Our moulding plant's automation group builds a new take-out tool for the press robot each time a mould comes in, about 20 a year. We want one design of pneumatic clamp and suction gripper frame that can be set for any of them.

1. Hold a moulding of 1.8 kg with the frame upright, through an upward stroke of 2 g: suction at four places (0.35 kg each), clamps on eight runner ends (0.05 kg each).
2. First mould: suction places on a rectangle of about 355 x 155 mm. Runner ends in two rows 365 mm apart, about 95 and 170 mm either side of the middle.
3. Clamp runners up to 8 mm thick with at least 25 N. The robot moves in straight, so an open clamp must leave the runner a clear way in from the front.
4. Every holding place can be set with hand tools at the mould: 40 mm across the frame, 75 mm in height, 80 degrees of tilt either way.
5. At most 560 x 480 x 290 mm as set for the first mould, without hoses, and 7.5 kg.
6. Fit the robot's chuck. It takes a 160 mm square flange, 10 mm thick, bevelled 5 mm on both upright edges. A 10 mm stop pin sits 30 mm to one side and 66 mm below centre, a 10 mm locking pin 30 mm to the other side and 62 mm above. One way in only.
7. The robot gives 24 V DC at 0.5 A, a "release" output and two 6 bar lines: one steady, one switched that keeps its state without power.
8. Keep hold when the stop circuit cuts the 24 V. Report "part held" on one wire.
9. One shot every 40 s, three shifts. No silicone.
10. Aim for EUR 3,500 a tool, parts and labour.

We have lathes, mills, a press brake, welding and printers, and suppliers for laser cutting, castings, mouldings, profiles, springs, rubber, circuit boards and pneumatics.

---

**What pulls on the tool**

The frame hangs upright, so the moulding loads the cups in shear. Each carries 0.35 kg x 3 g = 10.3 N. The whole tool, near 6.5 kg with 1.8 kg on it, pulls 8.3 x 29.4 = 244 N down on its joints. These are small loads. Mass, setting range and cost will decide more than strength.

**A frame that can be set again**

The simplest frame is one plate drilled for the mould. At 500 x 400 x 8 mm it weighs 4.3 kg, more than half the allowance, and its holes suit one mould only. Slotted rail does better: 1.68 m of 32 x 32 mm section with 413 mm² of metal weighs 1.9 kg. It's a catalogue profile that only needs sawing and drilling, which also suits the price.

Two long rails of 500 mm lie on two cross rails of 340 mm. I could put all four in one plane and save 32 mm of height, but then the cross rails would butt against the long rails' sides, and their hollow ends give a screw nothing to hold: every corner would need a bracket. Stacked, two screws and a dowel make each joint, and the top slots stay open from end to end. The long rails sit at ±135 mm, between the runner rows and the cups, so one pair serves both: gripper arms reach outward from the outer slot, cup arms inward from the inner one. The crossing screws sit deep in the rail, their heads 3 mm below the slot nuts, so an arm can slide over a crossing.

A 4 mm plate in 5052 joins the cross rails to the robot. The cross rails' slots run upward in use, exactly the way the load would make them slip. Four 4 x 40 mm dowels therefore stand in the plate, pass through the cross rails and enter the long rails. If the screws slip, each takes about 244 / 4 = 61 N on a 1.8 mm rail wall, 1.5 mm of it beside the hole's chamfer, or 61 / (4 x 1.5) = 10 MPa.

The change plate is milled from 6061 with the flange, bevels, stop-pin way and latch hole that the chuck asks for. The way is off centre, so the tool can't go in upside down.

**Twelve arms from one set of pieces**

A ball joint would set every angle with one screw, and lose every angle when that screw is slackened. I separate the movements instead: a clamp slides along and across the rail, a 16 mm post slides and turns in the clamp's slit eye, and an elbow tilts on top.

The clamp has two slots giving 45 mm of travel. The post has 101 mm of shank in a 16 mm eye, so, less the end chamfer, 84 mm of travel at full grip. All twelve posts are alike, bored out to save 20 g each. Clamps come in two hands, so that a key can reach the pinch screw. At 240 clamps a year a casting die doesn't pay back, so clamps, elbow heads and knuckles are milled from 6061, and posts are turned and then milled.

At the elbow the worst load is 10.3 N at the cup's lip, 50 mm out: 0.5 Nm. An M4 screw at 3 kN, with friction of 0.2 at a mean radius of 6 mm, holds about 3.6 Nm. The post in its eye sees the same 0.5 Nm and should hold more, since it grips on an 8 mm radius. Both need a test with oily hands.

**A finger that gets out of the runner's way**

Two jaws that open a little would stand in front of the runner. I use one fixed anvil square to the gripper's axis and one finger that swings 90 degrees. Open, the finger stands along the axis and the runner comes straight down onto the anvil. Then the finger closes over it. The anvil slides back up to 11 mm on the barrel, so the pads stay parallel on a thick runner.

A 12 mm piston at 6 bar gives 68 N. Spring and seal take 12 N, leaving 56 N. A 20 mm link drives the finger's heel, 8 mm from the pivot, with an effective arm of 7.0 mm when shut. That makes 390 Nmm, and at the pad's middle, 12.5 mm out, 31 N. With a tenth lost in the pins I count on 28 N. A 10 mm bore would leave (47 - 12) x 7.0 / 12.5 = 20 N, too little.

The cylinder is 15.9 mm outside, so the finished gripper slides tail first through the elbow head's 16 mm eye. Cylinder, barrel and fork are 6061, and an acetal rod runs in the barrel's greased bore. The fork is pressed into the barrel, 13.06 in 13 mm. The pivot pulls on it with 56 + 28 = 84 N; I estimate that the fit holds 400 N, to be tested. The finger is 7075, the harder alloy, because its eyes run on steel pins without bushes. The link is 2.5 mm bronze, loaded to 57 / (2.5 x 2.2) = 10 MPa beside the eye's chamfer.

The weak point is the open position. There the heel's arm is only 2.4 mm, and the spring has 5.5 N to hold it there. Dry pins could stick, so pins, eyes and rod get a silicone-free PTFE grease at assembly.

**Vacuum from the steady line**

Four small ejectors would keep three cups alive if one leaked, but they need four supplies and four silencers. For the price I buy one three-stage ejector, rated -85 kPa at 4 to 6 bar, and branch it to four 42 mm bellows cups. One badly seated cup then weakens all four, so a vacuum switch at -70 kPa watches the circuit. At that level I count on 41 N per cup, an effective diameter of 27 mm, and with friction of 0.5 that's 20 N in shear against 10.3 N.

The ejector's valve is normally open and only "release" shuts it. With the 24 V gone the cups still pull, and the switched line keeps the fingers shut. The cost is air: the ejector blows all the time that it isn't told to release.

With both feet beside the change plate, the ejector would leave the gripper next to it only 24 mm of setting across the frame. It therefore stands 17 mm nearer the middle. One foot's screw then lies over the change plate, which has a pocket 11 mm wide and 6 mm deep for the 5 mm head.

An optical sensor looks for the part itself. A small board in a sealed box is to combine it with the vacuum switch into one "part held" signal, but its circuit is still to be drawn.

**Air and wires**

The 9 mm cable and two 5 mm hoses come through a 20 mm sleeve, clamped by a conduit elbow on the right cross rail. Gripper air splits at a reducing Y and a distributor, which feed four branches on the long rails. From there eight 4 mm tubes run in tied pairs, with free loops so that the arms can be reset. Vacuum goes through two branches on the cross rails to four hoses. Both sheet brackets use the centre plate's 4 mm stock.

**Putting it together**

Dowels and clinch nuts go into the plate, then the cross rails with their slot nuts, ejector, change plate and long rails. The ejector's two screws go in before the change plate, which covers one of them. All slot nuts must be in before the end caps. Box, valve, brackets and arms follow.

For each gripper, rod, link and finger are pinned on the bench and go in from the front. The pivot is pressed in, then spring, piston and cylinder come from behind. A worn piston seal is reached by unscrewing the cylinder.

**Against the brief**

- Load at 2 g: cups hold about 1.9 times their share by calculation; to be tested on the real surface. A centre of mass 30 mm ahead of the lips would add 41 x 30 / 154 / 2 = 4 N of pull to each upper cup. A runner end asks only 0.05 x 29.4 = 1.5 N of its clamp.
- First mould's places: met, with cups on 351 to 356 x 154 mm, runner rows 364 mm apart and their ends 93 and 168 mm from the middle.
- Clamp force: 28 N calculated; to be tested. Clear way in: met, the open finger's pad stands 0.5 mm aside of the anvil's. 8 mm runners: met, the anvil sets back up to 11 mm.
- Hand tools: met, the arms' screws take a 3 mm hex key and the anvils' a 1.5 mm one.
- Setting across: met, for 40 mm asked. Eleven arms have 45 mm, and the inner gripper beside the ejector has 40.6 mm before its clamp's tail meets the housing.
- Height: met, 84 mm against 75. The rear cups stand 3 mm beyond that for the first mould, with 13 mm of post gripped.
- Tilt: met for cups, at 96 degrees either way. A gripper sits square to its elbow head, so from upright it tilts past 90 degrees one way but only 1.5 the other. For the opposite tilt its post is turned half round; that meets the target, with neighbours moved aside where they're in the way. Along the rail, too, neighbours stop an arm after 9.5 to 14 mm until they're moved.
- Size: met, 504 x 428 x 260 mm within 560 x 480 x 290. Mass: estimated at 6.5 kg of the 7.5 allowed; weigh the first one.
- Chuck: the 160 x 10 mm flange, 5 mm bevels and both pins' places are as asked, and it goes in one way only. The fit isn't shown: way and latch hole are 10 mm wide like their pins, and 6 and 7 mm deep. Their play and depth must be set from the chuck's pin tolerances and lengths before release. Supply: met, 4 W is 0.17 A of 0.5 A.
- Hold without 24 V: met, since the ejector's valve is open without current and the robot's switched line keeps its state. One signal wire: missed so far. Wire, board, sensor and vacuum switch are there, but the circuit that joins the two signals has still to be drawn. If the plant's air fails, cups and fingers both let go, and the moulding could fall on someone. A power cut can stop compressor and robot together, so before release the robot needs a guard whose door stays locked, even without power, until the moulding has been set down or dropped. That safeguard is missing: the lock, and what tells it that the moulding is down, have to be worked out with the plant.
- Three-shift life: to be tested at 86,400 / 40 = 2,160 shots a day, pins and rod first; the plant has yet to say for how many years. No silicone: met for the grease; the bought seals, valve and ejector must be ordered silicone-free too.
- Price: not costed; suppliers' prices and shop hours must be added up against the EUR 3,500 before release. Catalogue rail, one ejector, identical posts and the absence of tooling serve it.

The model lacks the robot's guard and the board's circuit.

design.py (build123d, millimetres) builds the pieces and their assembly, and ends with product, the parts list, where each made piece names the folder of its shop programs. Its other words: bodies: what moves as one, the first standing still; joins: how the copies of a body hold; joints: a tree, each at 0 in the pose drawn; stops: copies that meet at the end of a range; loops: pins that close a linkage; springs: their two ends; cables: drawn only; order: each copy with the way it comes from, and how far; show: about six seconds of the product at work; part_of: the larger machine; yearly: how many are made in a year; spec: the ratings, loads, sizes and flows of such a product; drives: what moves each axis; tools: tool points with their payload; tolerances: datums, sizes and fits that matter, by piece. Part 1 of 3:

FILE: design.py
"""Mould take-out tool: a frame of slotted rails with four suction cups and eight pneumatic finger grippers."""

from math import acos, atan2, cos, degrees, pi, radians, sin, sqrt, tan
from typing import NamedTuple

from build123d import *


# ---------------------------------------------------------------- threads and fits
G18, G18_PITCH, G18_DRILL = 9.728, 0.907, 8.8  # ISO 228 G1/8
PITCH = {3: 0.5, 4: 0.7, 5: 0.8, 6: 1.0, G18: G18_PITCH}
CLEAR = {3: 3.4, 4: 4.5, 5: 5.5, 6: 6.6}
PORT, PORT_PITCH, PORT_LENGTH = 20.955, 1.814, 14  # ISO 228 G1/2 for the silencer
BORE, SHANK = 16, 15.96  # H7 eyes, and the posts and barrels that they clamp
SLIT = 1.5
PIN_PLAY, PIN_PRESS = 0.05, 0.02  # a reamed hole turns or slips on a bought m6 dowel, or grips it
PIN_LEAD = 0.3  # chamfer at the mouth of a pin's hole
WASHER = 0.8  # the captive spring washer of an M4 screw, pressed flat
SEAL_CORD, SEAL_PLAY, SEAL_DEPTH, SEAL_GROOVE = 1, 0.1, 0.8, 1.5  # glands that squeeze their O-rings by 20 %
FACE_CORD, FACE_DEPTH = 1.5, 1.2  # the same under the vacuum head
SEAL_BORE, SEAL_LEAD = 12, 1  # round the drive nozzle; each seat begins with a cone of 14 degrees
SEAL_LAND = SEAL_BORE - SEAL_PLAY

# ---------------------------------------------------------------- frame
RAIL, RAIL_CORNER = 32, 1.5
SLOT_OFFSET, SLOT_NECK = 7.5, 4.2
SLOT_LIP, SLOT_WIDTH, SLOT_WALL, SLOT_DEPTH = 1.2, 7, 4, 6.3  # an M4 screw reaches 5.2 in, and has 0.8 to go to the flanks
NUT_THICK, NUT_BALL = 4, 2.5  # a sprung ball keeps each slot nut where it is put
VOID_ARM, VOID_REACH, VOID_CORE = 2.5, 14.2, 8  # cross-shaped hollow
LONG_LENGTH, LONG_Y = 500, 135
CROSS_LENGTH, CROSS_X = 340, 143
CAP = 2
CHANGE, CHANGE_FLANGE, CHANGE_BEVEL, CHANGE_HEIGHT = 160, 10, 5, 18  # square quick-change plate, size 160
RISER, RISER_POCKET, RISER_FLOOR, CHANGE_BOLTS = 140, 108, 4, 62
RISER_CORNER, POCKET_CORNER, DOWEL, DOWEL_DEPTH = 8, 10, 5, 8
CHANGE_BORE, CHANGE_SINK, CLINCH_SHANK = 11, 10, 8.7  # its screws go in from the robot's side, into clinch nuts
CHANGE_LEAD = 4  # the corners that enter the robot's chuck first
STOP_AT, STOP_WIDTH, STOP_DEPTH = (30, -66), 10, 6  # the chuck's stop pin takes the weight; it stands off centre, so the tool goes in one way only
LATCH_AT, LATCH, LATCH_DEPTH = (-30, 62), 10, 7  # the chuck's sprung locking pin drops in here
PLATE, PLATE_DEPTH, PLATE_CORNER = 4, 258, 4
PLATE_WIDTH = 2 * CROSS_X + RAIL
PLATE_TOP = CHANGE_HEIGHT + PLATE
CROSS_TOP = PLATE_TOP + RAIL
RAIL_TOP = CROSS_TOP + RAIL
SIGNS = [(-1, -1), (1, -1), (-1, 1), (1, 1)]
CROSSING = [(CROSS_X + s * SLOT_OFFSET, -s * 7) for s in (1, -1)]  # two screws on a diagonal
CROSSING_BORE, CROSSING_SINK, CROSSING_SLEEVE = 8.2, 23, 10  # each head sits on a sleeve, 3 below the slot nuts that pass over it
FRAME_DOWELS = [(sx * CROSS_X, sy * LONG_Y) for sx, sy in SIGNS]  # from the plate through a cross rail into a long rail
FRAME_DOWEL, FRAME_DOWEL_LENGTH, FRAME_DOWEL_HOLE, DOWEL_TAB = 4, 40, 4.2, 16
PLATE_SCREWS = [(sx * x, sy * y) for sx, sy in SIGNS for x, y in ((CROSS_X - SLOT_OFFSET, 105), (CROSS_X + SLOT_OFFSET, 40))]
SPARE_HOLE = 7
SPARE_HOLES = [(sx * x, sy * y) for sx, sy in SIGNS for x, y in ((88, 91), (88, 111), (113, 111))] + [(sx * x, y) for sx in (-1, 1)
    for x, y in ((74, 55), (74, 21), (87, 38), (120, 50), (74, -37))]
TIE_SLOT, TIE_SLOT_AT = (55, 5), (97, 121)
CHANGE_SCREWS = [(sx * CHANGE_BOLTS, sy * CHANGE_BOLTS) for sx, sy in SIGNS]
CHANGE_DOWELS = [(0, -CHANGE_BOLTS), (20, CHANGE_BOLTS)]  # they fit one way round

# ---------------------------------------------------------------- arms
CLAMP_WIDTH, CLAMP_HEIGHT, CLAMP_BASE = 20, 16, 8
CLAMP_NOSE, CLAMP_EYE, CLAMP_TAIL, CLAMP_PINCH = 16, 11, 74, 11.5  # from the post's axis
CLAMP_CHANNEL, CLAMP_CHANNEL_ROUND, CLAMP_RIB_END = 16.6, 4.5, 9
CLAMP_SLOT, CLAMP_SLOT_X, CLAMP_SLOT_Y = 4.3, 4.3, (20, 69)
POST_LENGTH, POST_HOLLOW, POST_HOLLOW_DEPTH = 114, 10, 95  # from the elbow's axis
EAR_WIDTH, EAR, EAR_FOOT, POST_NECK = 18, 10, 10, 13
HEAD_WIDTH, HEAD_THICK, HEAD_SHOULDER, HEAD_CORNER = 22, 14, 9.2, 2
HEAD_REACH, HEAD_PINCH, HEAD_END = 22, 34, 39  # from the elbow's axis
KNUCKLE_THICK, KNUCKLE_TOP, CUP_OFFSET = 20, 14, 9
KNUCKLE_SCREW = 18  # length of the M4 that is drawn up at each setting of a cup
GRIPPER_Y, CUP_X, CUP_Y = 198, 205, 85
INNER_X, OUTER_X = 96, 171
GRIPPER_LEAN = 38
ELBOW_Z = {("inner", -1): 148, ("outer", -1): 196, ("inner", 1): 143, ("outer", 1): 191, ("cup", -1): 191, ("cup", 1): 202}  # front and rear rows
CUP_LEAN, CUP_TURN = {-1: 31, 1: 38}, {-1: -11, 1: 6}

# ---------------------------------------------------------------- gripper: z along its axis from the elbow head, x toward the anvil
TAIL_END, TAIL_TIP, TAIL_D, CYLINDER_FLOOR, CYLINDER_MOUTH = -51, 9, 15.9, -44, -8
CYLINDER_BORE, CYLINDER_LEAD = 12, 2.5  # the seal's lip clears the thread by 0.5 a side, and enters by a cone of 14 degrees
PISTON_LAND = CYLINDER_BORE - SEAL_PLAY
BARREL_THREAD, BARREL_PITCH, BARREL_FOOT, BARREL_TOP = 14, 0.75, -15.5, 28  # the thread is set with thread lock
ROD_BORE, ROD, VENT_Z = 9, 8.9, -18  # the vent opens between thread and cone, clear of the seal
PISTON_BACK, PISTON_FRONT, PISTON_GROOVE, ROD_END = CYLINDER_FLOOR + 0.8, -38, -41, 15
PISTON_STUD = 11  # M5, into the rod: rod, link and finger are pinned together on the bench and go in from the front
CUP_SEAL_BORE, CUP_SEAL_LENGTH, CUP_SEAL_GROOVE = 9, 2, 2.5  # a vented U-cup drags 1.5 N, under a third of the spring's force
SPRING_D, SPRING_WIRE, SPRING_COILS, SPRING_FREE = 11, 0.8, 8, 35.5  # 5.5 N at home and 10 N at full stroke
SPRING_FITTED = BARREL_FOOT - PISTON_FRONT
FORK_SEAT, FORK_PRESS, FORK_FOOT, FORK_BORE = 13, 0.06, 21, 10
FORK_D, FORK_BACK, FORK_FRONT, FORK_TOP, FORK_ROUND = 19.5, -7, 8, 43, 4
FORK_FLOOR, FORK_GAP, GAP_LEAD = 29, 8.2, 0.4
JAW_WIDTH, TONGUE = 16, 8
# The three pins, their eyes and the rod are greased for life at assembly (silicone-free PAO grease with PTFE, NLGI 2)
PIVOT, PIVOT_PIN = (3.5, 38.5), 3
CRANK, CRANK_OPEN, FINGER_SWING = 8, 250, 90  # the finger's heel
HEEL_PIN_LENGTH = 7.8  # a plain hinge pin, 10 MPa on the link, that slips into finger and link; the fork's ears keep it in
LINK_LENGTH, LINK_EYE, LINK_WIDTH, LINK_THICK, LINK_PIN, LINK_GAP = 20, 5, 3.6, 2.5, 2.5, 2.7
HEEL_R, HEEL_SLOT_TOP, ROD_SLOT_FLOOR = 2.6, 35.5, 7.5
FINGER_FACE, FINGER_BACK, FINGER_ROOT, FINGER_TIP, FINGER_TIP_THICK = 7, -1.5, 43.5, 57.5, 1.5
PAD, PAD_LENGTH = 2, 13
PAD_Z = FINGER_TIP - PAD_LENGTH / 2
ANVIL_D, ANVIL_FOOT, ANVIL_RING_TOP, SHELF_UNDER, SHELF_START, SHELF_END, SHELF_BEVEL = 22, 18, 25, 22, 8.5, 22.5, 5
ANVIL_BORE = BORE + 0.1  # it still slides where the fork's press fit swells the barrel
SHELF_TOP = PIVOT[1] - (FINGER_FACE + PAD - PIVOT[0]) - PAD  # the pads meet when the finger is shut


def heel(swing):
    """Where the link's upper pin lies with the finger swung so far shut."""
    return PIVOT[0] + CRANK * cos(radians(CRANK_OPEN - swing)), PIVOT[1] + CRANK * sin(radians(CRANK_OPEN - swing))


def rod_pin(swing):
    x, z = heel(swing)
    return z - sqrt(LINK_LENGTH**2 - x**2)


HEEL, ROD_PIN = heel(0), rod_pin(0)
STROKE = rod_pin(FINGER_SWING) - ROD_PIN

# ---------------------------------------------------------------- suction cup: z along its axis from the fitting's sealing face
FITTING_HEX, FITTING_HEX_HEIGHT = 17, 5
FITTING_THREAD, FITTING_BORE, FITTING_SPIGOT, FITTING_RIB, FITTING_TOP, FITTING_SEAL = 8, 5, 12, 13.6, 12, 1
BELLOWS_TOP, BELLOWS_FOLD, BELLOWS_WAIST, BELLOWS_WALL = 25, 39, 24, 1.5
BELLOWS_STRETCH = 0.4  # its neck is so much under the spigot
LIP_D, LIP_MOUTH, LIP_SEAT, LIP_FOOT, LIP_TOP, CUP_STROKE = 42, 20, 31, 29, 35, 12

# ---------------------------------------------------------------- bought ejector and silencer: origin at its right end, on the gasket, level with the nozzles
EJECTOR_LENGTH, EJECTOR_HEIGHT, EJECTOR_PLATE, EJECTOR_HOUSING = 157, 48, 20, 20
SPACER_HEX, SPACER_HEIGHT, SPACER_STUD = 17, 33, 9
EJECTOR_AT = (25, -74, PLATE_TOP + SPACER_HEIGHT + EJECTOR_HEIGHT / 2)  # far enough in for the clamp beside it to travel 40
GASKET, GASKET_SHUT = 1, 0.85
NOZZLE_AXIS = 11  # below the housing's gasket face
SUPPLY_X, SUPPLY_Z, VACUUM_X, EXHAUST_X = -14, 14, -43, -124
EJECTOR_SCREWS = [(x, z) for x in (-24, -76, -150) for z in (-15, 15)]  # from the rear; with them out, the housing lifts off
HOUSING_BORE, HOUSING_SINK = 9.5, 5.5
HOUSING_POCKETS, POCKET_Z, POCKET_DEPTH = [(-69, -31), (-143, -83)], (12, 21), 16  # for lightness
HOUSING_SPOT, HOUSING_SPOT_X = 13, -28  # the shallow round recess in the front face
HOUSING_REBATE = (146, 4, 1.5)  # along its top, beside the connection plate
EJECTOR_FEET, EJECTOR_FOOT_Y = [-15, -137], 6
EJECTOR_HEAD_POCKET = (11, 6)  # diameter and depth, in the change plate, for the head of the first foot's screw; the other passes beside it
PLUG, PLUG_PITCH, PLUG_LENGTH, PLUG_PLAY = 14, 1.5, 10, 0.5  # the plug seals on its thread before it meets the nozzle
NOZZLE_X = -PLUG_LENGTH - PLUG_PLAY
NOZZLE_STUB, NOZZLE_BODY, NOZZLE_SPIGOT, NOZZLE_TIP = 6.5, 13.5, 16.5, 21  # from its rear face
NOZZLE_INLET, NOZZLE_THROAT, NOZZLE_EXIT, NOZZLE_SEAT, NOZZLE_PLAY = 4, 1.3, 2, 8, 0.03  # a Laval nozzle
NOZZLE_CONES = (13, 16, 17)  # it narrows from the first to the second, and widens again from the third
TUBE_X = NOZZLE_X - NOZZLE_BODY
TUBE_LENGTH, TUBE_SOCKET, TUBE_NOSE, TUBE_WAIST, TUBE_FLANGE = 83, 9, 10.2, 9, 5
TUBE_FLANGES = [13, 42, TUBE_LENGTH - TUBE_FLANGE]
TUBE_SEATS = [11.5, 11, 10.5]  # stepped, so that no seal rubs over a cross hole on its way in
STAGES = [  # (bore, z) along each stage: inlet cone, mixing throat, diffuser, and the gap that follows
    [(4.4, TUBE_SOCKET), (2.6, 11), (2.6, 20), (3.8, 32), (7, 32), (7, 36)],
    [(6, 36), (4.6, 38), (4.6, 46), (5.4, 55), (7.4, 55), (7.4, 59)],
    [(6, 61), (6, 70), (7.4, TUBE_LENGTH)],
]
SUCTION = [6.5, 34, 57]  # the gaps where each stage draws
SUCTION_X = [TUBE_X - s for s in SUCTION]
SUCTION_HOLE, FLAP, FLAP_CUT, FLAP_ROOT, FLAP_LIFT = 6, 10, 1.5, 9, 2.5
BYPASS = [0, 10, -10]  # the housing's holes lie beside the flaps, so that an open flap can't cover them
RECESS, RECESS_PITCH, RECESS_FIRST, RECESS_Y, RECESS_COUNT, RECESS_DEPTH = (6, 3), 12.5, -148, 7.5, 11, 2.5
OTHER_RECESSES = [((RECESS_FIRST + RECESS_COUNT * RECESS_PITCH, 6.5), (5, 5)), ((-EJECTOR_LENGTH / 2, 15), (120, 4))]
SILENCER_D, SILENCER_LENGTH, SILENCER_ROUND, SILENCER_BORE, SILENCER_OUTLET = 50, 88, 10, 44, 16
SILENCER_NECK, SILENCER_FLANGE, SILENCER_SPIGOT, SILENCER_END = 3, 3, 8, 9
NECK_D, NECK_BORE, SHELL_PRESS = 26, 13, 0.1
VACUUM_HEAD_D, VACUUM_HEAD_LENGTH, VACUUM_PORTS, VACUUM_FLATS = 32, 30, 21, 29
VACUUM_BORE, FILTER_D, FILTER_THICK, FILTER_PRESS, HEAD_SEAL_SEAT = 12, 14, 3, 0.05, 18
FILTER_HOLE, FILTER_PITCH = 2.7, 4
VACUUM_SCREWS, VACUUM_SCREW_BORE, VACUUM_SCREW_SINK = (-11.5, 11.5), 6, 5

# ---------------------------------------------------------------- electrics and air
BOX_AT, BOX, BOX_HEIGHT, LID_HEIGHT = (-6, 58, PLATE_TOP), (100, 104), 52, 14
BOX_WALL, BOX_FLOOR, BOX_FIXING = 2.5, 3, (41, 25)
BOX_SEAL, BOX_SEAL_D = 1, 12  # at 0.6 Nm a sealing washer presses the floor with 8 MPa
LID_SCREWS = (44, 46)
BOARD, BOARD_THICK, BOARD_CORNER, BOARD_Z = (68, 80), 1.6, 3, 10
BOARD_HOLES, BOARD_HOLE = (29, 35), 3.2
GLANDS = {"umbilical": (1, -4, 36, 20), "sensor": (-1, -4, 36, 16), "valve": (1, -30, 21, 12)}  # side, y, z, thread
TERMINALS = {"J1": (28, 2, 6), "J2": (-28, 14, 3), "J3": (-28, -6, 3), "J4": (28, -22, 2)}  # x, y, poles; their mouths face out
TERMINAL_PITCH = 3.5
VALVE_AT, VALVE_HEIGHT, VALVE_SCREWS = (96, -40, PLATE_TOP), 26, [(9, 18), (9, -10)]
VALVE_PORTS = {"P": (-6, -30, 7), "A": (6, -30, 18)}
SHEET, SHEET_BEND = PLATE, PLATE  # the brackets come from the centre plate's sheet
SENSOR_BRACKET_AT, SENSOR_BRACKET_WIDTH = (-CROSS_X, 4, CROSS_TOP), 30
SENSOR_FOOT, SENSOR_RISE, SENSOR_TABLE, SENSOR_FOOT_SCREW = 26, 20, 74, -19
SENSOR, SENSOR_AT, SENSOR_SCREWS = (17, 36, 16), (4, 42), (-12, 12)
CONDUIT_BRACKET_AT, CONDUIT_BRACKET_WIDTH = (CROSS_X + RAIL / 2, -3, 30), 48
CONDUIT_LEG, CONDUIT_REACH, CONDUIT_X, CONDUIT_THREAD, CONDUIT_SCREWS = 23, 64, 37, 25, (-16, 16)
CONDUIT_HOLE = CONDUIT_THREAD + 0.5
CONDUIT_SCREW_Z = CROSS_TOP - RAIL / 2 + SLOT_OFFSET - CONDUIT_BRACKET_AT[2]
BRANCH_X, HOSE_BRANCH_Y, BRANCH_AXIS, BRANCH_PITCH, BRANCH_STEM, BRANCH_END, BRANCH_LUG = 53, -32, 5, 9, 20, 8, 9.6
DISTRIBUTOR_AT, DISTRIBUTOR_HEIGHT = (61, -2, PLATE_TOP), 11
DISTRIBUTOR_WAY = 2.5  # a gallery of the tubes' bore joins its four sockets, and passes round the fixing screw
TUBE, HOSE, CABLE = 4, 5, 9

X, Y, Z = Vector(1, 0, 0), Vector(0, 1, 0), Vector(0, 0, 1)
ON = (Align.CENTER, Align.CENTER, Align.MIN)
UNDER = (Align.CENTER, Align.CENTER, Align.MAX)
CUT = Mode.SUBTRACT


# ================================================================ features
class Drilled(NamedTuple):
    """A hole from a point on a face. kind: drill (pointed), flat, or ream or tap (over `length`)."""

    at: tuple
    along: Vector
    d: float
    depth: float
    kind: str = "drill"
    length: float = 0
    lead: float = 0
    pitch: float = 0
    point: float = 140

    @property
    def step(self):
        return self.pitch or PITCH[self.d]

    @property
    def pilot(self):
        if self.kind == "tap":
            return G18_DRILL if self.d == G18 else round(self.d - self.step, 2)
        return round(20 * (self.d - {"ream": 0.1 if self.d < 4 else 0.2}.get(self.kind, 0))) / 20


def tapped(at, along, d, length, depth=None, pitch=0, lead=0.0):
    return Drilled(at, along, d, depth or length, "tap", length, lead, pitch)


def reamed(at, along, d, length, depth=None, lead=0.0):
    return Drilled(at, along, d, depth or length, "ream", length, lead)


def outline(points, plane=Plane.XY):
    """A closed sketch through points (u, v), or (u, v, radius) where the corner is round."""
    with BuildSketch(plane) as sketch:
        with BuildLine():
            Polyline(*[p[:2] for p in points], close=True)
        make_face()
        for u, v, radius in (p for p in points if len(p) == 3):
            fillet(sketch.vertices().sort_by_distance((u, v, 0))[0], radius)
    return sketch.sketch


def turn(points, at=(0, 0, 0), along=Z, mode=Mode.ADD):
    """Revolves a half section (radius, height) about an axis."""
    seat = Plane(at, z_dir=along)
    revolve(outline(points, Plane(origin=at, x_dir=seat.x_dir, z_dir=-seat.y_dir)), Axis(at, along), mode=mode)


def rod(at, along, d, length, mode=Mode.ADD):
    with Locations(Plane(at, z_dir=along)):
        Cylinder(d / 2, length, align=ON, mode=mode)


def hexagon(at, along, flats, length, mode=Mode.ADD):
    with BuildSketch(Plane(at, z_dir=along)) as section:
        RegularPolygon(flats / 2, 6, major_radius=False)
    extrude(section.sketch, length, mode=mode)


def drill(holes):
    for h in holes:
        r, core = h.d / 2, h.pilot / 2
        mouth = [(0, 0), (r + h.lead, 0), (r, h.lead)] if h.lead else [(0, 0), (r, 0)]
        wall = [(r, h.length), (core, h.length), (core, h.depth)] if 0 < h.length < h.depth else [(r, h.depth)]
        point = 0 if h.kind == "flat" or h.length == h.depth else core / tan(radians(h.point / 2))
        turn(mouth + wall + [(0, h.depth + point)], h.at, h.along, CUT)


def lead_in(z, width, way):
    """Chamfers both edges of a gap that runs along x, and opens at the height z toward `way`."""
    half = width / 2 + GAP_LEAD
    extrude(outline([(-half, z), (half, z), (width / 2, z - way * GAP_LEAD), (-width / 2, z - way * GAP_LEAD)], Plane.YZ), FORK_D, both=True, mode=CUT)


def gland_groove(z, bore=SEAL_BORE, width=SEAL_GROOVE, depth=SEAL_DEPTH):
    """A seal's groove in an outer half section that runs upward."""
    a, b, land, root = z - width / 2, z + width / 2, (bore - SEAL_PLAY) / 2, bore / 2 - depth
    return [(land, a), (root, a), (root, b), (land, b)]


def male_thread(d, pitch, tip, shoulder):
    """An outer half section from a chamfered tip up to the relief at a shoulder."""
    root, relief = d / 2 - 0.75 * pitch, shoulder - max(1.5 * pitch, 1.5)
    return [(root, tip), (d / 2, tip + 0.75 * pitch), (d / 2, relief), (root, relief), (root, shoulder)]


# ================================================================ frame
def rail_section():
    half, flank = RAIL / 2, SLOT_WIDTH / 2 - (SLOT_DEPTH - SLOT_WALL)
    side = [(SLOT_NECK / 2, 0), (SLOT_NECK / 2, SLOT_LIP), (SLOT_WIDTH / 2, SLOT_LIP), (SLOT_WIDTH / 2, SLOT_WALL), (flank, SLOT_DEPTH)]
    slot = [(u, half - v) for u, v in side] + [(-u, half - v) for u, v in reversed(side)]
    with BuildSketch() as section:
        RectangleRounded(RAIL, RAIL, RAIL_CORNER)
        for quarter in range(4):
            for offset in (-SLOT_OFFSET, SLOT_OFFSET):
                Polygon(*[(u + offset, v) for u, v in reversed(slot)], align=None, rotation=90 * quarter, mode=CUT)
        for angle in (0, 90):
            RectangleRounded(2 * VOID_REACH, 2 * VOID_ARM, 1, rotation=angle, mode=CUT)
        Circle(VOID_CORE, mode=CUT)
    return section.sketch


LONG_RAIL_HOLES = [Drilled((sx * x, y, RAIL / 2), -Z, d, depth, kind)
    for d, depth, kind in ((CROSSING_BORE, CROSSING_SINK, "flat"), (CLEAR[4], RAIL, "drill")) for sx in (-1, 1) for x, y in CROSSING]
LONG_RAIL_DOWELS = [Drilled((sx * CROSS_X, 0, -RAIL / 2), Z, FRAME_DOWEL_HOLE, 5, lead=PIN_LEAD) for sx in (-1, 1)]
CROSS_RAIL_DOWELS = [Drilled((sx * LONG_Y, 0, -RAIL / 2), Z, FRAME_DOWEL_HOLE, RAIL + 1, lead=PIN_LEAD) for sx in (-1, 1)]


def make_long_rail():
    with BuildPart() as rail:
        extrude(Plane.YZ * rail_section(), LONG_LENGTH / 2, both=True)
        drill(LONG_RAIL_HOLES + LONG_RAIL_DOWELS)
    return rail.part


def make_cross_rail():
    with BuildPart() as rail:
        extrude(Plane.YZ * rail_section(), CROSS_LENGTH / 2, both=True)
        drill(CROSS_RAIL_DOWELS)
    return rail.part


BOX_SCREWS = [(BOX_AT[0] + sx * BOX_FIXING[0], BOX_AT[1] + sy * BOX_FIXING[1]) for sx, sy in SIGNS]
SPACERS = [(EJECTOR_AT[0] + x, EJECTOR_AT[1] + EJECTOR_FOOT_Y) for x in EJECTOR_FEET]
PLATE_HOLES = [
    *[tapped((x, y, PLATE), -Z, 4, PLATE) for x, y in BOX_SCREWS + [(VALVE_AT[0] + x, VALVE_AT[1] + y) for x, y in VALVE_SCREWS]],
    tapped((*DISTRIBUTOR_AT[:2], PLATE), -Z, 3, PLATE),
    *[reamed((x, y, PLATE), -Z, DOWEL + PIN_PLAY, PLATE) for x, y in CHANGE_DOWELS],
    *[reamed((x, y, PLATE), -Z, CLINCH_SHANK, PLATE) for x, y in CHANGE_SCREWS],
    *[reamed((x, y, PLATE), -Z, FRAME_DOWEL - PIN_PRESS, PLATE, lead=PIN_LEAD) for x, y in FRAME_DOWELS],
]


def make_centre_plate():
    with BuildPart() as plate:
        with BuildSketch():
            RectangleRounded(PLATE_WIDTH, PLATE_DEPTH, PLATE_CORNER)
            with Locations(*FRAME_DOWELS):  # tabs under the cross rails
                RectangleRounded(DOWEL_TAB, DOWEL_TAB + PLATE_CORNER, PLATE_CORNER)
            for places, d in ((SPARE_HOLES, SPARE_HOLE), (PLATE_SCREWS, CLEAR[4]), (SPACERS, CLEAR[5])):
                with Locations(*places):
                    Circle(d / 2, mode=CUT)
            with GridLocations(2 * TIE_SLOT_AT[0], 2 * TIE_SLOT_AT[1], 2, 2):
                SlotOverall(*TIE_SLOT, mode=CUT)
        extrude(amount=PLATE)
        drill(PLATE_HOLES)
    return plate.part


CHANGE_HOLES = [
    *[Drilled((x, y, 0), Z, CHANGE_BORE, CHANGE_SINK, "flat") for x, y in CHANGE_SCREWS],
    *[Drilled((x, y, 0), Z, CLEAR[6], CHANGE_HEIGHT) for x, y in CHANGE_SCREWS],
    *[reamed((x, y, CHANGE_HEIGHT), -Z, DOWEL - PIN_PRESS, DOWEL_DEPTH, DOWEL_DEPTH + 2, 0.4) for x, y in CHANGE_DOWELS],
    reamed((*LATCH_AT, 0), Z, LATCH, LATCH_DEPTH, LATCH_DEPTH + 2, 0.5),
    Drilled((*SPACERS[0], CHANGE_HEIGHT), -Z, *EJECTOR_HEAD_POCKET, "flat"),
]


def make_change_plate():
    with BuildPart() as plate:  # the robot's chuck hooks over the two bevels
        Box(CHANGE, CHANGE, CHANGE_FLANGE, align=ON)
        chamfer(plate.edges().filter_by(Axis.Y).group_by(Axis.Z)[-1], CHANGE_BEVEL)
        with BuildSketch():
            with Locations(*[(sx * CHANGE / 2, -CHANGE / 2) for sx in (-1, 1)]):
                RegularPolygon(CHANGE_LEAD, 4)
        extrude(amount=CHANGE_FLANGE, mode=CUT)
        with BuildSketch():  # the stop pin's way, open toward the edge that hangs lowest
            SlotCenterPoint((STOP_AT[0], -CHANGE / 2), STOP_AT, STOP_WIDTH)
        extrude(amount=STOP_DEPTH, mode=CUT)
        with BuildSketch(Plane.XY.offset(CHANGE_FLANGE)):
            RectangleRounded(RISER, RISER, RISER_CORNER)
        extrude(amount=CHANGE_HEIGHT - CHANGE_FLANGE)
        with BuildSketch(Plane.XY.offset(RISER_FLOOR)):
            RectangleRounded(RISER_POCKET, RISER_POCKET, POCKET_CORNER)
        extrude(amount=CHANGE_HEIGHT, mode=CUT)
        drill(CHANGE_HOLES)
    return plate.part


# ================================================================ arms
def clamp_holes(hand):
    """The eye, and the pinch screw, whose head lies on the side `hand`."""
    lug = (CLAMP_WIDTH - SLIT) / 2
    return [
        reamed((0, 0, CLAMP_HEIGHT), -Z, BORE, CLAMP_HEIGHT, lead=0.5),
        Drilled((hand * CLAMP_WIDTH / 2, -CLAMP_PINCH, CLAMP_HEIGHT / 2), -hand * X, CLEAR[4], lug, "flat"),
        tapped((hand * CLAMP_WIDTH / 2, -CLAMP_PINCH, CLAMP_HEIGHT / 2), -hand * X, 4, CLAMP_WIDTH),
    ]


def angle_clamp(hand):
    with BuildPart() as clamp:
        side = [(-CLAMP_NOSE, 0), (CLAMP_TAIL, 0), (CLAMP_TAIL, CLAMP_RIB_END), (CLAMP_EYE, CLAMP_HEIGHT), (-CLAMP_NOSE, CLAMP_HEIGHT)]
        extrude(outline(side, Plane.YZ), CLAMP_WIDTH / 2, both=True)
        with BuildSketch(Plane.XY.offset(CLAMP_BASE)):  # the channel between the ribs
            with Locations((0, CLAMP_EYE)):
                RectangleRounded(CLAMP_CHANNEL, 2 * CLAMP_TAIL, CLAMP_CHANNEL_ROUND, align=(Align.CENTER, Align.MIN))
        extrude(amount=CLAMP_HEIGHT, mode=CUT)
        with BuildSketch():
            with Locations(*[(sx * CLAMP_SLOT_X, sum(CLAMP_SLOT_Y) / 2) for sx in (-1, 1)]):
                SlotOverall(CLAMP_SLOT_Y[1] - CLAMP_SLOT_Y[0], CLAMP_SLOT, rotation=90)
            Rectangle(SLIT, CLAMP_NOSE, align=(Align.CENTER, Align.MAX))
        extrude(amount=CLAMP_HEIGHT, mode=CUT)
        drill(clamp_holes(hand))
    return clamp.part


def make_left_clamp():
    return angle_clamp(-1)


def make_right_clamp():
    return angle_clamp(1)


POST_SHAPE = [(SHANK / 2 - 0.8, -POST_LENGTH), (SHANK / 2, 0.8 - POST_LENGTH), (SHANK / 2, -POST_NECK)]
POST_BORE = Drilled((0, 0, -POST_LENGTH), Z, POST_HOLLOW, POST_HOLLOW_DEPTH, lead=0.5)
POST_HOLES = [Drilled((0, -EAR, 0), Y, CLEAR[4], EAR)]


def make_post():
    with BuildPart() as post:
        turn([(0, -POST_LENGTH), *POST_SHAPE, (0, -POST_NECK)])
        with Locations((0, 0, -POST_NECK)):
            Box(EAR_WIDTH, 2 * EAR, POST_NECK - EAR_FOOT, align=ON)
        with BuildSketch(Plane.XZ):
            Circle(EAR_WIDTH / 2)
            Rectangle(EAR_WIDTH, EAR_FOOT, align=(Align.CENTER, Align.MAX))
        extrude(amount=EAR)
        drill([POST_BORE, *POST_HOLES])
    return post.part


HEAD_HOLES = [
    reamed((HEAD_REACH, 0, HEAD_THICK / 2), -Z, BORE, HEAD_THICK, lead=0.5),
    Drilled((HEAD_PINCH, -HEAD_WIDTH / 2, 0), Y, CLEAR[4], (HEAD_WIDTH - SLIT) / 2, "flat"),
    tapped((HEAD_PINCH, -HEAD_WIDTH / 2, 0), Y, 4, HEAD_WIDTH),
    tapped((0, 0, 0), Y, 4, HEAD_WIDTH / 2),
]


def make_elbow_head():
    with BuildPart() as head:
        with BuildSketch(Plane.XZ) as side:
            Circle(HEAD_THICK / 2)
            Rectangle(HEAD_END, HEAD_THICK, align=(Align.MIN, Align.CENTER))
            chamfer(side.vertices().group_by(Axis.X)[-1], HEAD_CORNER)
        extrude(amount=HEAD_WIDTH / 2, both=True)
        with Locations((HEAD_SHOULDER, 0, 0)):  # the half lap
            Box(HEAD_END, HEAD_WIDTH, HEAD_THICK, align=(Align.MAX, Align.MAX, Align.CENTER), mode=CUT)
        with Locations((HEAD_REACH, 0, 0)):
            Box(HEAD_END, SLIT, HEAD_THICK, align=(Align.MIN, Align.CENTER, Align.CENTER), mode=CUT)
        drill(HEAD_HOLES)
    return head.part


KNUCKLE_HOLES = [  # the cores of hose port and cup port cross; all three holes end flat, so the screw's stays out of the vacuum
    tapped((0, KNUCKLE_THICK, 0), -Y, G18, 7, 9.2)._replace(point=180),
    tapped((0, CUP_OFFSET, KNUCKLE_TOP), -Z, G18, 7.5, 10.7)._replace(point=180),
    tapped((0, 0, 0), Y, 4, 8.3, 9.4)._replace(point=180),
]


def make_knuckle():
    with BuildPart() as knuckle:
        with BuildSketch(Plane.XZ):
            Circle(EAR_WIDTH / 2)
            Rectangle(EAR_WIDTH, KNUCKLE_TOP, align=(Align.CENTER, Align.MIN))
        extrude(amount=-KNUCKLE_THICK)
        drill(KNUCKLE_HOLES)
    return knuckle.part


FITTING_SHAPE = [
    *male_thread(G18, G18_PITCH, -FITTING_THREAD, 0),
    (FITTING_SPIGOT / 2, 0), (FITTING_SPIGOT / 2, FITTING_TOP - 3), (FITTING_RIB / 2, FITTING_TOP - 3),
    (FITTING_RIB / 2, FITTING_TOP - 2), (FITTING_SPIGOT / 2 - 0.5, FITTING_TOP),
]


def make_cup_fitting():
    with BuildPart() as fitting:
        turn([(0, -FITTING_THREAD), *FITTING_SHAPE, (0, FITTING_TOP)])
        hexagon((0, 0, 0), Z, FITTING_HEX, FITTING_HEX_HEIGHT)
        rod((0, 0, -FITTING_THREAD), Z, FITTING_BORE, FITTING_THREAD + FITTING_TOP, CUT)
    return fitting.part


def make_bellows():
    with BuildPart() as bellows:
        fold, waist, wall, seat, neck = BELLOWS_FOLD / 2, BELLOWS_WAIST / 2, BELLOWS_WALL, (FITTING_SPIGOT - BELLOWS_STRETCH) / 2, FITTING_HEX_HEIGHT
        outside = [(10, neck), (10, 9), (fold + 2, 13.5, 1.5), (waist, 17.5, 1), (fold + 2, 21.5, 1.3), (waist + 1, BELLOWS_TOP)]
        inside = [(LIP_MOUTH / 2, BELLOWS_TOP), (LIP_MOUTH / 2, BELLOWS_TOP - 1), (fold - 2 * wall, 21.5),
            (waist - wall, 18.5), (waist - wall, 16.5), (fold - 2 * wall, 13.5)]
        rib = (FITTING_RIB - BELLOWS_STRETCH) / 2
        grip = [(rib, FITTING_TOP), (rib, FITTING_TOP - 3), (seat, FITTING_TOP - 3), (seat, neck)]
        turn(outside + inside + grip)
    return bellows.part


def make_lip_carrier():
    with BuildPart() as carrier:  # one moulding with the bellows, drawn apart so that it can move with the lip
        turn([(LIP_MOUTH / 2, BELLOWS_TOP), (BELLOWS_WAIST / 2 + 1, BELLOWS_TOP), (LIP_SEAT / 2, LIP_FOOT), (LIP_MOUTH / 2 + 0.5, LIP_FOOT),
            (LIP_MOUTH / 2 + 0.5, LIP_FOOT + 1.5), (LIP_MOUTH / 2, LIP_FOOT + 1.5)])
    return carrier.part


def make_cup_lip():
    with BuildPart() as lip:
        mouth, rim, seat = LIP_MOUTH / 2 + 0.5, LIP_D / 2, LIP_SEAT / 2
        turn([(mouth, LIP_FOOT), (seat, LIP_FOOT), (rim, LIP_TOP - 1), (rim, LIP_TOP), (rim - 1, LIP_TOP),
            (seat - 1, LIP_FOOT + 2.2, 6), (mouth, LIP_FOOT + 1.5)])
    return lip.part


def make_cup_filter():
    with BuildPart() as mesh:  # a fine mesh, its openings drawn as eight holes
        rod((0, 0, BELLOWS_TOP), Z, LIP_MOUTH, 1)
        with Locations((0, 0, BELLOWS_TOP)):
            with PolarLocations(8.6, 8):
                Cylinder(0.6, 1, align=ON, mode=CUT)
    return mesh.part


# ================================================================ gripper
CYLINDER_SHAPE = [(TAIL_TIP / 2, TAIL_END), (TAIL_D / 2, CYLINDER_FLOOR), (TAIL_D / 2, CYLINDER_MOUTH)]
CYLINDER_THREAD = tapped((0, 0, CYLINDER_MOUTH), -Z, BARREL_THREAD, 8.5, 11.5, BARREL_PITCH, lead=0.3)
CYLINDER_CONE = [(CYLINDER_THREAD.pilot / 2, CYLINDER_MOUTH - CYLINDER_THREAD.depth),
    (CYLINDER_BORE / 2, CYLINDER_MOUTH - CYLINDER_THREAD.depth - CYLINDER_LEAD)]
CYLINDER_PORT = tapped((0, 0, TAIL_END), Z, 5, CYLINDER_FLOOR - TAIL_END)  # M5 air port
CYLINDER_VENT = Drilled((-TAIL_D / 2, 0, VENT_Z), X, 1.5, 3)


def make_cylinder():
    with BuildPart() as cylinder:
        turn([(0, TAIL_END), *CYLINDER_SHAPE, (0, CYLINDER_MOUTH)])
        rod((0, 0, CYLINDER_MOUTH), -Z, CYLINDER_BORE, CYLINDER_MOUTH - CYLINDER_FLOOR, CUT)
        turn([(0, CYLINDER_CONE[0][1]), *CYLINDER_CONE, (0, CYLINDER_CONE[1][1])], mode=CUT)
        drill([CYLINDER_THREAD, CYLINDER_PORT, CYLINDER_VENT])
    return cylinder.part


BARREL_SHAPE = [*male_thread(BARREL_THREAD, BARREL_PITCH, BARREL_FOOT, CYLINDER_MOUTH), (SHANK / 2, CYLINDER_MOUTH),
    (SHANK / 2, BARREL_TOP - 0.3), (SHANK / 2 - 0.3, BARREL_TOP)]
BARREL_SEAT = Drilled((0, 0, BARREL_TOP), -Z, FORK_SEAT, BARREL_TOP - FORK_FOOT + 0.5, "flat", lead=0.3)


def make_barrel():
    with BuildPart() as barrel:
        turn([(ROD_BORE / 2, BARREL_FOOT), *BARREL_SHAPE, (ROD_BORE / 2, BARREL_TOP)])
        drill([BARREL_SEAT])
    return barrel.part


FORK_SHAPE = [(FORK_SEAT / 2 - 0.4, FORK_FOOT), ((FORK_SEAT + FORK_PRESS) / 2, FORK_FOOT + 1), ((FORK_SEAT + FORK_PRESS) / 2, BARREL_TOP),
    (FORK_D / 2, BARREL_TOP), (FORK_D / 2, FORK_TOP)]
FORK_WAYS = [  # the rod's way in from the front, and room for the link to lean
    Drilled((0, 0, FORK_FOOT), Z, ROD_BORE, FORK_TOP + 0.5 - FORK_FOOT),
    Drilled((0, 0, FORK_FOOT), Z, FORK_BORE, FORK_FLOOR + 1 - FORK_FOOT, "flat"),
]
FORK_HOLES = [reamed((PIVOT[0], -JAW_WIDTH / 2, PIVOT[1]), Y, PIVOT_PIN - PIN_PRESS, JAW_WIDTH, lead=PIN_LEAD)]


def make_fork():
    with BuildPart() as fork:
        turn([(0, FORK_FOOT), *FORK_SHAPE, (0, FORK_TOP)])
        ears = [(FORK_BACK, FORK_FOOT), (FORK_FRONT, FORK_FOOT), (FORK_FRONT, FORK_TOP, FORK_ROUND), (FORK_BACK, FORK_TOP, FORK_ROUND)]
        extrude(outline(ears, Plane.XZ), JAW_WIDTH / 2, both=True, mode=Mode.INTERSECT)
        with Locations((0, 0, FORK_FLOOR)):
            Box(FORK_D, FORK_GAP, FORK_TOP, align=ON, mode=CUT)
        lead_in(FORK_TOP, FORK_GAP, 1)
        drill(FORK_WAYS + FORK_HOLES)
    return fork.part


PISTON_SHAPE = [
    (PISTON_LAND / 2 - 0.4, CYLINDER_FLOOR), (PISTON_LAND / 2, PISTON_BACK),
    *gland_groove(PISTON_GROOVE, CYLINDER_BORE, CUP_SEAL_GROOVE, (CYLINDER_BORE - CUP_SEAL_BORE) / 2),
    (PISTON_LAND / 2, PISTON_FRONT), *[(r, PISTON_FRONT - z) for r, z in reversed(male_thread(5, PITCH[5], -PISTON_STUD, 0))],
]
PISTON_RECESS = Drilled((0, 0, CYLINDER_FLOOR), Z, 8, 0.6, "flat")  # lets the air get behind the piston while it sits on the floor


def make_piston():
    with BuildPart() as piston:
        turn([(0, CYLINDER_FLOOR), *PISTON_SHAPE, (0, PISTON_FRONT + PISTON_STUD)])
        drill([PISTON_RECESS])
    return piston.part


ROD_SHAPE = [(ROD / 2 - 0.4, PISTON_FRONT), (ROD / 2, PISTON_FRONT + 0.4), (ROD / 2, ROD_END - 0.4), (ROD / 2 - 0.4, ROD_END)]
ROD_THREAD = tapped((0, 0, PISTON_FRONT), Z, 5, PISTON_STUD + 1.5, PISTON_STUD + 4.5, lead=PIN_LEAD)
ROD_HOLES = [reamed((0, -ROD / 2, ROD_PIN), Y, LINK_PIN - PIN_PRESS, ROD)]  # the bores round the rod keep this pin in


def make_piston_rod():
    with BuildPart() as piston_rod:
        turn([(0, PISTON_FRONT), *ROD_SHAPE, (0, ROD_END)])
        with Locations((0, 0, ROD_SLOT_FLOOR)):
            Box(ROD_BORE, LINK_GAP, ROD_END, align=ON, mode=CUT)
        drill([ROD_THREAD, *ROD_HOLES])
    return piston_rod.part


def make_spring():
    with BuildPart() as spring:  # its coils are drawn as a tube
        rod((0, 0, 0), Z, SPRING_D, SPRING_FITTED)
        rod((0, 0, 0), Z, SPRING_D - 2 * SPRING_WIRE, SPRING_FITTED, CUT)
    return spring.part


LINK_HOLES = [reamed((x, 0, LINK_THICK), -Z, LINK_PIN + PIN_PLAY, LINK_THICK, lead=PIN_LEAD) for x in (0, LINK_LENGTH)]


def make_link():
    with BuildPart() as link:
        with BuildSketch():
            Rectangle(LINK_LENGTH, LINK_WIDTH, align=(Align.MIN, Align.CENTER))
            with Locations((0, 0), (LINK_LENGTH, 0)):
                Circle(LINK_EYE / 2)
        extrude(amount=LINK_THICK)
        drill(LINK_HOLES)
    return link.part


FINGER_HOLES = [reamed((x, -TONGUE / 2, z), Y, pin + PIN_PLAY, TONGUE, lead=PIN_LEAD) for (x, z), pin in ((PIVOT, PIVOT_PIN), (HEEL, LINK_PIN))]


def make_finger():
    hub = FINGER_FACE - PIVOT[0]
    tangent = CRANK_OPEN - 360 + degrees(acos((hub - HEEL_R) / CRANK))
    with BuildPart() as finger:
        with BuildSketch(Plane.XZ):
            with BuildLine():
                round_pivot = CenterArc(PIVOT, hub, 0, tangent)
                round_heel = CenterArc(HEEL, HEEL_R, tangent, -180 - tangent)
                Polyline((FINGER_FACE, PIVOT[1]), (FINGER_FACE, FINGER_TIP), (FINGER_FACE - FINGER_TIP_THICK, FINGER_TIP),
                    (FINGER_BACK, FINGER_ROOT + 4), (HEEL[0] - HEEL_R, HEEL[1]))
                Line(round_pivot @ 1, round_heel @ 0)
            make_face()
        extrude(amount=JAW_WIDTH / 2, both=True)
        with Locations(*[(0, sy * (JAW_WIDTH + TONGUE) / 2, FINGER_ROOT) for sy in (-1, 1)]):  # the tongue that runs in the fork
            Box(2 * JAW_WIDTH, JAW_WIDTH, FINGER_TIP, align=UNDER, mode=CUT)
        with Locations((0, 0, HEEL_SLOT_TOP)):
            Box(2 * JAW_WIDTH, LINK_GAP, FINGER_TIP, align=UNDER, mode=CUT)
        lead_in(HEEL[1] - HEEL_R, LINK_GAP, -1)
        drill(FINGER_HOLES)
    return finger.part


ANVIL_SCREW_Z = (ANVIL_FOOT + ANVIL_RING_TOP) / 2
ANVIL_HOLES = [reamed((0, 0, ANVIL_FOOT), Z, ANVIL_BORE, ANVIL_RING_TOP - ANVIL_FOOT, lead=0.3), tapped((-ANVIL_D / 2, 0, ANVIL_SCREW_Z), X, 3, 4)]


def make_anvil():
    with BuildPart() as anvil:
        rod((0, 0, ANVIL_FOOT), Z, ANVIL_D, ANVIL_RING_TOP - ANVIL_FOOT)
        shelf = [(0, SHELF_UNDER), (SHELF_END - SHELF_BEVEL, SHELF_UNDER), (SHELF_END, SHELF_UNDER + SHELF_BEVEL), (SHELF_END, SHELF_TOP),
            (SHELF_START, SHELF_TOP), (SHELF_START, ANVIL_RING_TOP), (0, ANVIL_RING_TOP)]
        extrude(outline(shelf, Plane.XZ), JAW_WIDTH / 2, both=True)
        drill(ANVIL_HOLES)
    return anvil.part


def make_pad():
    with BuildPart() as pad:
        with BuildSketch():
            RectangleRounded(PAD_LENGTH, JAW_WIDTH, 1)
        extrude(amount=PAD)
    return pad.part


# ================================================================ ejector
# The ejector and its silencer are bought whole; their mouldings are drawn without draft, coring or thread inserts
GALLERY_Y = EJECTOR_PLATE / 2
VACUUM_PORT = (VACUUM_X, EJECTOR_PLATE, 0)
CONNECTION_HOLES = [
    tapped((0, GALLERY_Y, SUPPLY_Z), -X, G18, 9, 16),  # supply port, G1/8
    tapped((0, GALLERY_Y, 0), -X, G18, 9.5, 4 - SUCTION_X[-1])._replace(point=118),  # vacuum gallery and monitoring port, G1/8
    Drilled((SUPPLY_X, 0, SUPPLY_Z), Y, 4, GALLERY_Y),
    *[Drilled((x, 0, 0), Y, SUCTION_HOLE, GALLERY_Y) for x in SUCTION_X],
    *[Drilled((x, EJECTOR_PLATE, z), -Y, HOUSING_BORE, HOUSING_SINK, "flat") for x, z in EJECTOR_SCREWS],
    *[Drilled((x, EJECTOR_PLATE, z), -Y, CLEAR[5], EJECTOR_PLATE + 0.5) for x, z in EJECTOR_SCREWS],
    Drilled(VACUUM_PORT, -Y, HEAD_SEAL_SEAT, FACE_DEPTH, "flat"),
    Drilled(VACUUM_PORT, -Y, FILTER_D - FILTER_PRESS, FILTER_THICK, "flat"),  # it grips the strainer's rim, and the flow presses the strainer home
    Drilled(VACUUM_PORT, -Y, VACUUM_BORE, EJECTOR_PLATE - GALLERY_Y),
    *[tapped((VACUUM_X, EJECTOR_PLATE, z), -Y, 3, 6.5, 8) for z in VACUUM_SCREWS],
    tapped((EXHAUST_X, EJECTOR_PLATE, 0), -Y, PORT, EJECTOR_PLATE, None, PORT_PITCH),
    *[tapped((x, EJECTOR_FOOT_Y, -EJECTOR_HEIGHT / 2), Z, 5, 10, 12) for x in EJECTOR_FEET],
]


def make_connection_plate():
    with BuildPart() as plate:
        Box(EJECTOR_LENGTH, EJECTOR_PLATE, EJECTOR_HEIGHT, align=(Align.MAX, Align.MIN, Align.CENTER))
        with BuildSketch(Plane.XY.offset(EJECTOR_HEIGHT / 2)):
            with Locations(*[(RECESS_FIRST + k * RECESS_PITCH, RECESS_Y) for k in range(RECESS_COUNT)]):
                Rectangle(*RECESS)
            for centre, sides in OTHER_RECESSES:
                with Locations(centre):
                    Rectangle(*sides)
        extrude(amount=-RECESS_DEPTH, mode=CUT)
        drill(CONNECTION_HOLES)
    return plate.part


SEAT_BORES, SEAT_ENDS = [SEAL_BORE, *TUBE_SEATS], [z - 2 - TUBE_X for z in TUBE_FLANGES] + [TUBE_LENGTH - TUBE_X]
HOUSING_HOLES = [
    tapped((0, -NOZZLE_AXIS, 0), -X, PLUG, -NOZZLE_X, NOZZLE_STUB - NOZZLE_X, PLUG_PITCH, 0.5),  # its core runs past the supply hole, to spare the seals
    *[Drilled((0, -NOZZLE_AXIS, 0), -X, d, end, "flat") for d, end in zip(SEAT_BORES, SEAT_ENDS)],
    Drilled((0, -NOZZLE_AXIS, 0), -X, 9.5, 3 - EXHAUST_X),
    Drilled((SUPPLY_X, 0, 0), -Y, 4, NOZZLE_AXIS - 2),
    *[Drilled((x + aside, 0, 0), -Y, SUCTION_HOLE, NOZZLE_AXIS - 2) for x, aside in zip(SUCTION_X, BYPASS)],
    Drilled((EXHAUST_X, 0, 0), -Y, 14, NOZZLE_AXIS + 2),
    *[tapped((x, 0, z), -Y, 5, 12, 15) for x, z in EJECTOR_SCREWS],
]
HOUSING_RECESS = Drilled((HOUSING_SPOT_X, -EJECTOR_HOUSING, 0), Y, HOUSING_SPOT, 1, "flat")

def make_nozzle_housing():
    with BuildPart() as housing:
        Box(EJECTOR_LENGTH, EJECTOR_HOUSING, EJECTOR_HEIGHT, align=(Align.MAX, Align.MAX, Align.CENTER))
        with BuildSketch(Plane.XZ):  # the supply channel, and room for the two flaps to lift
            with Locations((SUPPLY_X, SUPPLY_Z / 2)):
                SlotCenterToCenter(SUPPLY_Z, 5, rotation=90)
            for x, aside in zip(SUCTION_X[1:], BYPASS[1:]):
                with Locations((x + 0.4 * aside, 1)):
                    RectangleRounded(FLAP + 2 * FLAP_CUT + 0.8 * abs(aside), FLAP + 2 * FLAP_CUT + 2, 3)
        extrude(amount=FLAP_LIFT, mode=CUT)
        with BuildSketch(Plane.XZ):
            for start, end in HOUSING_POCKETS:
                with Locations(*[((start + end) / 2, s * sum(POCKET_Z) / 2) for s in (-1, 1)]):
                    RectangleRounded(end - start, POCKET_Z[1] - POCKET_Z[0], 3.5)
        extrude(amount=POCKET_DEPTH, mode=CUT)
        drill([*HOUSING_HOLES, HOUSING_RECESS])
        for wide, seat, z in zip([HOUSING_HOLES[0].pilot, *SEAT_BORES], SEAT_BORES, [HOUSING_HOLES[0].depth, *SEAT_ENDS]):  # the seals' lead-ins
            turn([(0, z), (wide / 2, z), (seat / 2, z + SEAL_LEAD), (0, z + SEAL_LEAD)], (0, -NOZZLE_AXIS, 0), -X, CUT)
        with Locations((-EJECTOR_LENGTH / 2, 0, EJECTOR_HEIGHT / 2)):
            Box(*HOUSING_REBATE, align=(Align.CENTER, Align.MAX, Align.MAX), mode=CUT)
    return housing.part


def make_flap_gasket():
    supply = [(SUPPLY_X, s * SUPPLY_Z) for s in (-1, 1)]  # two holes, so that it works either way up
    with BuildPart() as gasket:
        with BuildSketch():
            Rectangle(EJECTOR_LENGTH, EJECTOR_HEIGHT, align=(Align.MAX, Align.CENTER))
            for places, d in ((EJECTOR_SCREWS, CLEAR[5]), (supply, 5), ([(SUCTION_X[0], 0)], SUCTION_HOLE), ([(EXHAUST_X, 0)], 16)):
                with Locations(*places):
                    Circle(d / 2, mode=CUT)
            with Locations(*[(x, 0) for x in SUCTION_X[1:]]):  # a horseshoe cut frees each check flap
                Circle(FLAP / 2 + FLAP_CUT, mode=CUT)
                Rectangle(FLAP + 2 * FLAP_CUT, FLAP_ROOT - 3, align=(Align.CENTER, Align.MIN), mode=CUT)
                Circle(FLAP / 2)
                Rectangle(FLAP, FLAP_ROOT, align=(Align.CENTER, Align.MIN))
        extrude(amount=GASKET)
    return gasket.part


NOZZLE_SEAL = (NOZZLE_STUB + NOZZLE_BODY) / 2
NOZZLE_SHAPE = [
    (4, 0), (4, NOZZLE_STUB), (SEAL_LAND / 2, NOZZLE_STUB), *gland_groove(NOZZLE_SEAL), (SEAL_LAND / 2, NOZZLE_BODY),
    ((NOZZLE_SEAT - NOZZLE_PLAY) / 2, NOZZLE_BODY), ((NOZZLE_SEAT - NOZZLE_PLAY) / 2, NOZZLE_SPIGOT - 0.3),
    (NOZZLE_SEAT / 2 - 0.3, NOZZLE_SPIGOT), (2.5, NOZZLE_SPIGOT), (1.6, NOZZLE_TIP),
]
NOZZLE_WAY = [(d / 2, z) for d, z in zip((NOZZLE_INLET, NOZZLE_INLET, NOZZLE_THROAT, NOZZLE_THROAT, NOZZLE_EXIT), (0, *NOZZLE_CONES, NOZZLE_TIP))]
NOZZLE_HOLES = [Drilled((0, -4, NOZZLE_X - SUPPLY_X), Y, 3.5, 8)]


def make_drive_nozzle():
    with BuildPart() as nozzle:
        turn(NOZZLE_SHAPE + NOZZLE_WAY[::-1])
        drill(NOZZLE_HOLES)
    return nozzle.part


TUBE_SEALS = [z + TUBE_FLANGE / 2 for z in TUBE_FLANGES]
TUBE_WAY = [(NOZZLE_SEAT / 2, 0), (NOZZLE_SEAT / 2, TUBE_SOCKET), *[(d / 2, z) for stage in STAGES for d, z in stage]]
TUBE_HOLES = [Drilled((0, -d / 2, z), Y, hole, d) for z, d, hole in zip(SUCTION, (TUBE_NOSE, TUBE_WAIST, TUBE_WAIST), (4, 3.5, 4))]


TUBE_SHAPE = [(TUBE_NOSE / 2, 0)]
for z, seat, before in zip(TUBE_FLANGES, TUBE_SEATS, (TUBE_NOSE, TUBE_WAIST, TUBE_WAIST)):
    land = (seat - SEAL_PLAY) / 2
    TUBE_SHAPE += [(before / 2, z), (land, z), *gland_groove(z + TUBE_FLANGE / 2, seat), (land, z + TUBE_FLANGE), (TUBE_WAIST / 2, z + TUBE_FLANGE)]


def make_stage_tube():
    with BuildPart() as tube:
        turn(TUBE_SHAPE[:-1] + TUBE_WAY[::-1])
        drill(TUBE_HOLES)
    return tube.part


VACUUM_HEAD_SHAPE = [(VACUUM_HEAD_D / 2, 0), (VACUUM_HEAD_D / 2, VACUUM_HEAD_LENGTH - 1), (VACUUM_HEAD_D / 2 - 1, VACUUM_HEAD_LENGTH)]
VACUUM_HEAD_BORE = Drilled((0, 0, 0), Z, VACUUM_BORE, VACUUM_PORTS + 4)
VACUUM_HEAD_HOLES = [
    *[tapped((sx * VACUUM_FLATS / 2, 0, VACUUM_PORTS), -sx * X, G18, 7, 11) for sx in (-1, 1)],  # G1/8
    *[Drilled((0, y, VACUUM_HEAD_LENGTH), -Z, VACUUM_SCREW_BORE, VACUUM_SCREW_SINK, "flat") for y in VACUUM_SCREWS],
    *[Drilled((0, y, VACUUM_HEAD_LENGTH), -Z, CLEAR[3], VACUUM_HEAD_LENGTH + 0.5) for y in VACUUM_SCREWS],
]


def make_vacuum_head():
    with BuildPart() as head:
        turn([(0, 0), *VACUUM_HEAD_SHAPE, (0, VACUUM_HEAD_LENGTH)])
        Box(VACUUM_FLATS, 2 * VACUUM_HEAD_D, 4 * VACUUM_HEAD_LENGTH, mode=Mode.INTERSECT)
        drill([VACUUM_HEAD_BORE, *VACUUM_HEAD_HOLES])
    return head.part


SHELL_START = SILENCER_NECK + SILENCER_FLANGE
NECK_SHAPE = [
    *male_thread(PORT, PORT_PITCH, -PORT_LENGTH, 0), (NECK_D / 2, 0), (NECK_D / 2, SILENCER_NECK),
    (SILENCER_D / 2, SILENCER_NECK), (SILENCER_D / 2, SHELL_START),
    *[((SILENCER_BORE + SHELL_PRESS) / 2, z) for z in (SHELL_START, SHELL_START + SILENCER_SPIGOT)],
]


def make_silencer_neck():
    with BuildPart() as neck:
        turn([(NECK_BORE / 2, -PORT_LENGTH), *NECK_SHAPE, (NECK_BORE / 2, SHELL_START + SILENCER_SPIGOT)])
    return neck.part


SHELL_BORE = Drilled((0, 0, SHELL_START), Z, SILENCER_BORE, SILENCER_LENGTH - SILENCER_END - SHELL_START, "flat", lead=0.5)


def make_silencer_shell():
    with BuildPart() as shell:
        r, outlet = SILENCER_D / 2, SILENCER_OUTLET / 2
        turn([(outlet, SHELL_START), (r, SHELL_START), (r, SILENCER_LENGTH, SILENCER_ROUND), (outlet, SILENCER_LENGTH)])
        drill([SHELL_BORE])
    return shell.part


def make_silencer_felt():
    with BuildPart() as felt:
        start = SHELL_START + SILENCER_SPIGOT
        rod((0, 0, start), Z, SILENCER_BORE, SILENCER_LENGTH - SILENCER_END - start)
        rod((0, 0, 0), Z, SILENCER_OUTLET + 2, SILENCER_LENGTH, CUT)
    return felt.part


def make_vacuum_filter():
    with BuildPart() as strainer:  # 0.3 mm mesh, 35 % open, which loses 0.3 kPa at 60 l/min; its openings are drawn as seven holes of their area
        with BuildSketch():
            Circle(FILTER_D / 2)
            Circle(FILTER_HOLE / 2, mode=CUT)
            with PolarLocations(FILTER_PITCH, 6):
                Circle(FILTER_HOLE / 2, mode=CUT)
        extrude(amount=FILTER_THICK)
    return strainer.part


SPACER_SHAPE = male_thread(5, PITCH[5], -SPACER_STUD, 0)
SPACER_HOLE = tapped((0, 0, SPACER_HEIGHT), -Z, 5, 14, 17)


def make_spacer():
    with BuildPart() as spacer:  # its stud screws into the ejector's foot
        turn([(0, -SPACER_STUD), *SPACER_SHAPE, (0, 0)])
        hexagon((0, 0, 0), Z, SPACER_HEX, SPACER_HEIGHT)
        drill([SPACER_HOLE])
    return spacer.part


# ================================================================ brackets and board
SENSOR_TABLE_HOLES = [(SENSOR_AT[0], SENSOR_AT[1] + y, CLEAR[3]) for y in SENSOR_SCREWS]
SENSOR_SPARE_HOLES = [Drilled((x, y, SENSOR_RISE + SHEET), -Z, d, SHEET) for x, y, d in ((SENSOR_AT[0], 15, 9), (-5, 11, CLEAR[3]))]
CONDUIT_LEG_HOLES = [Drilled((0, y, CONDUIT_SCREW_Z), X, CLEAR[4], SHEET) for y in CONDUIT_SCREWS]
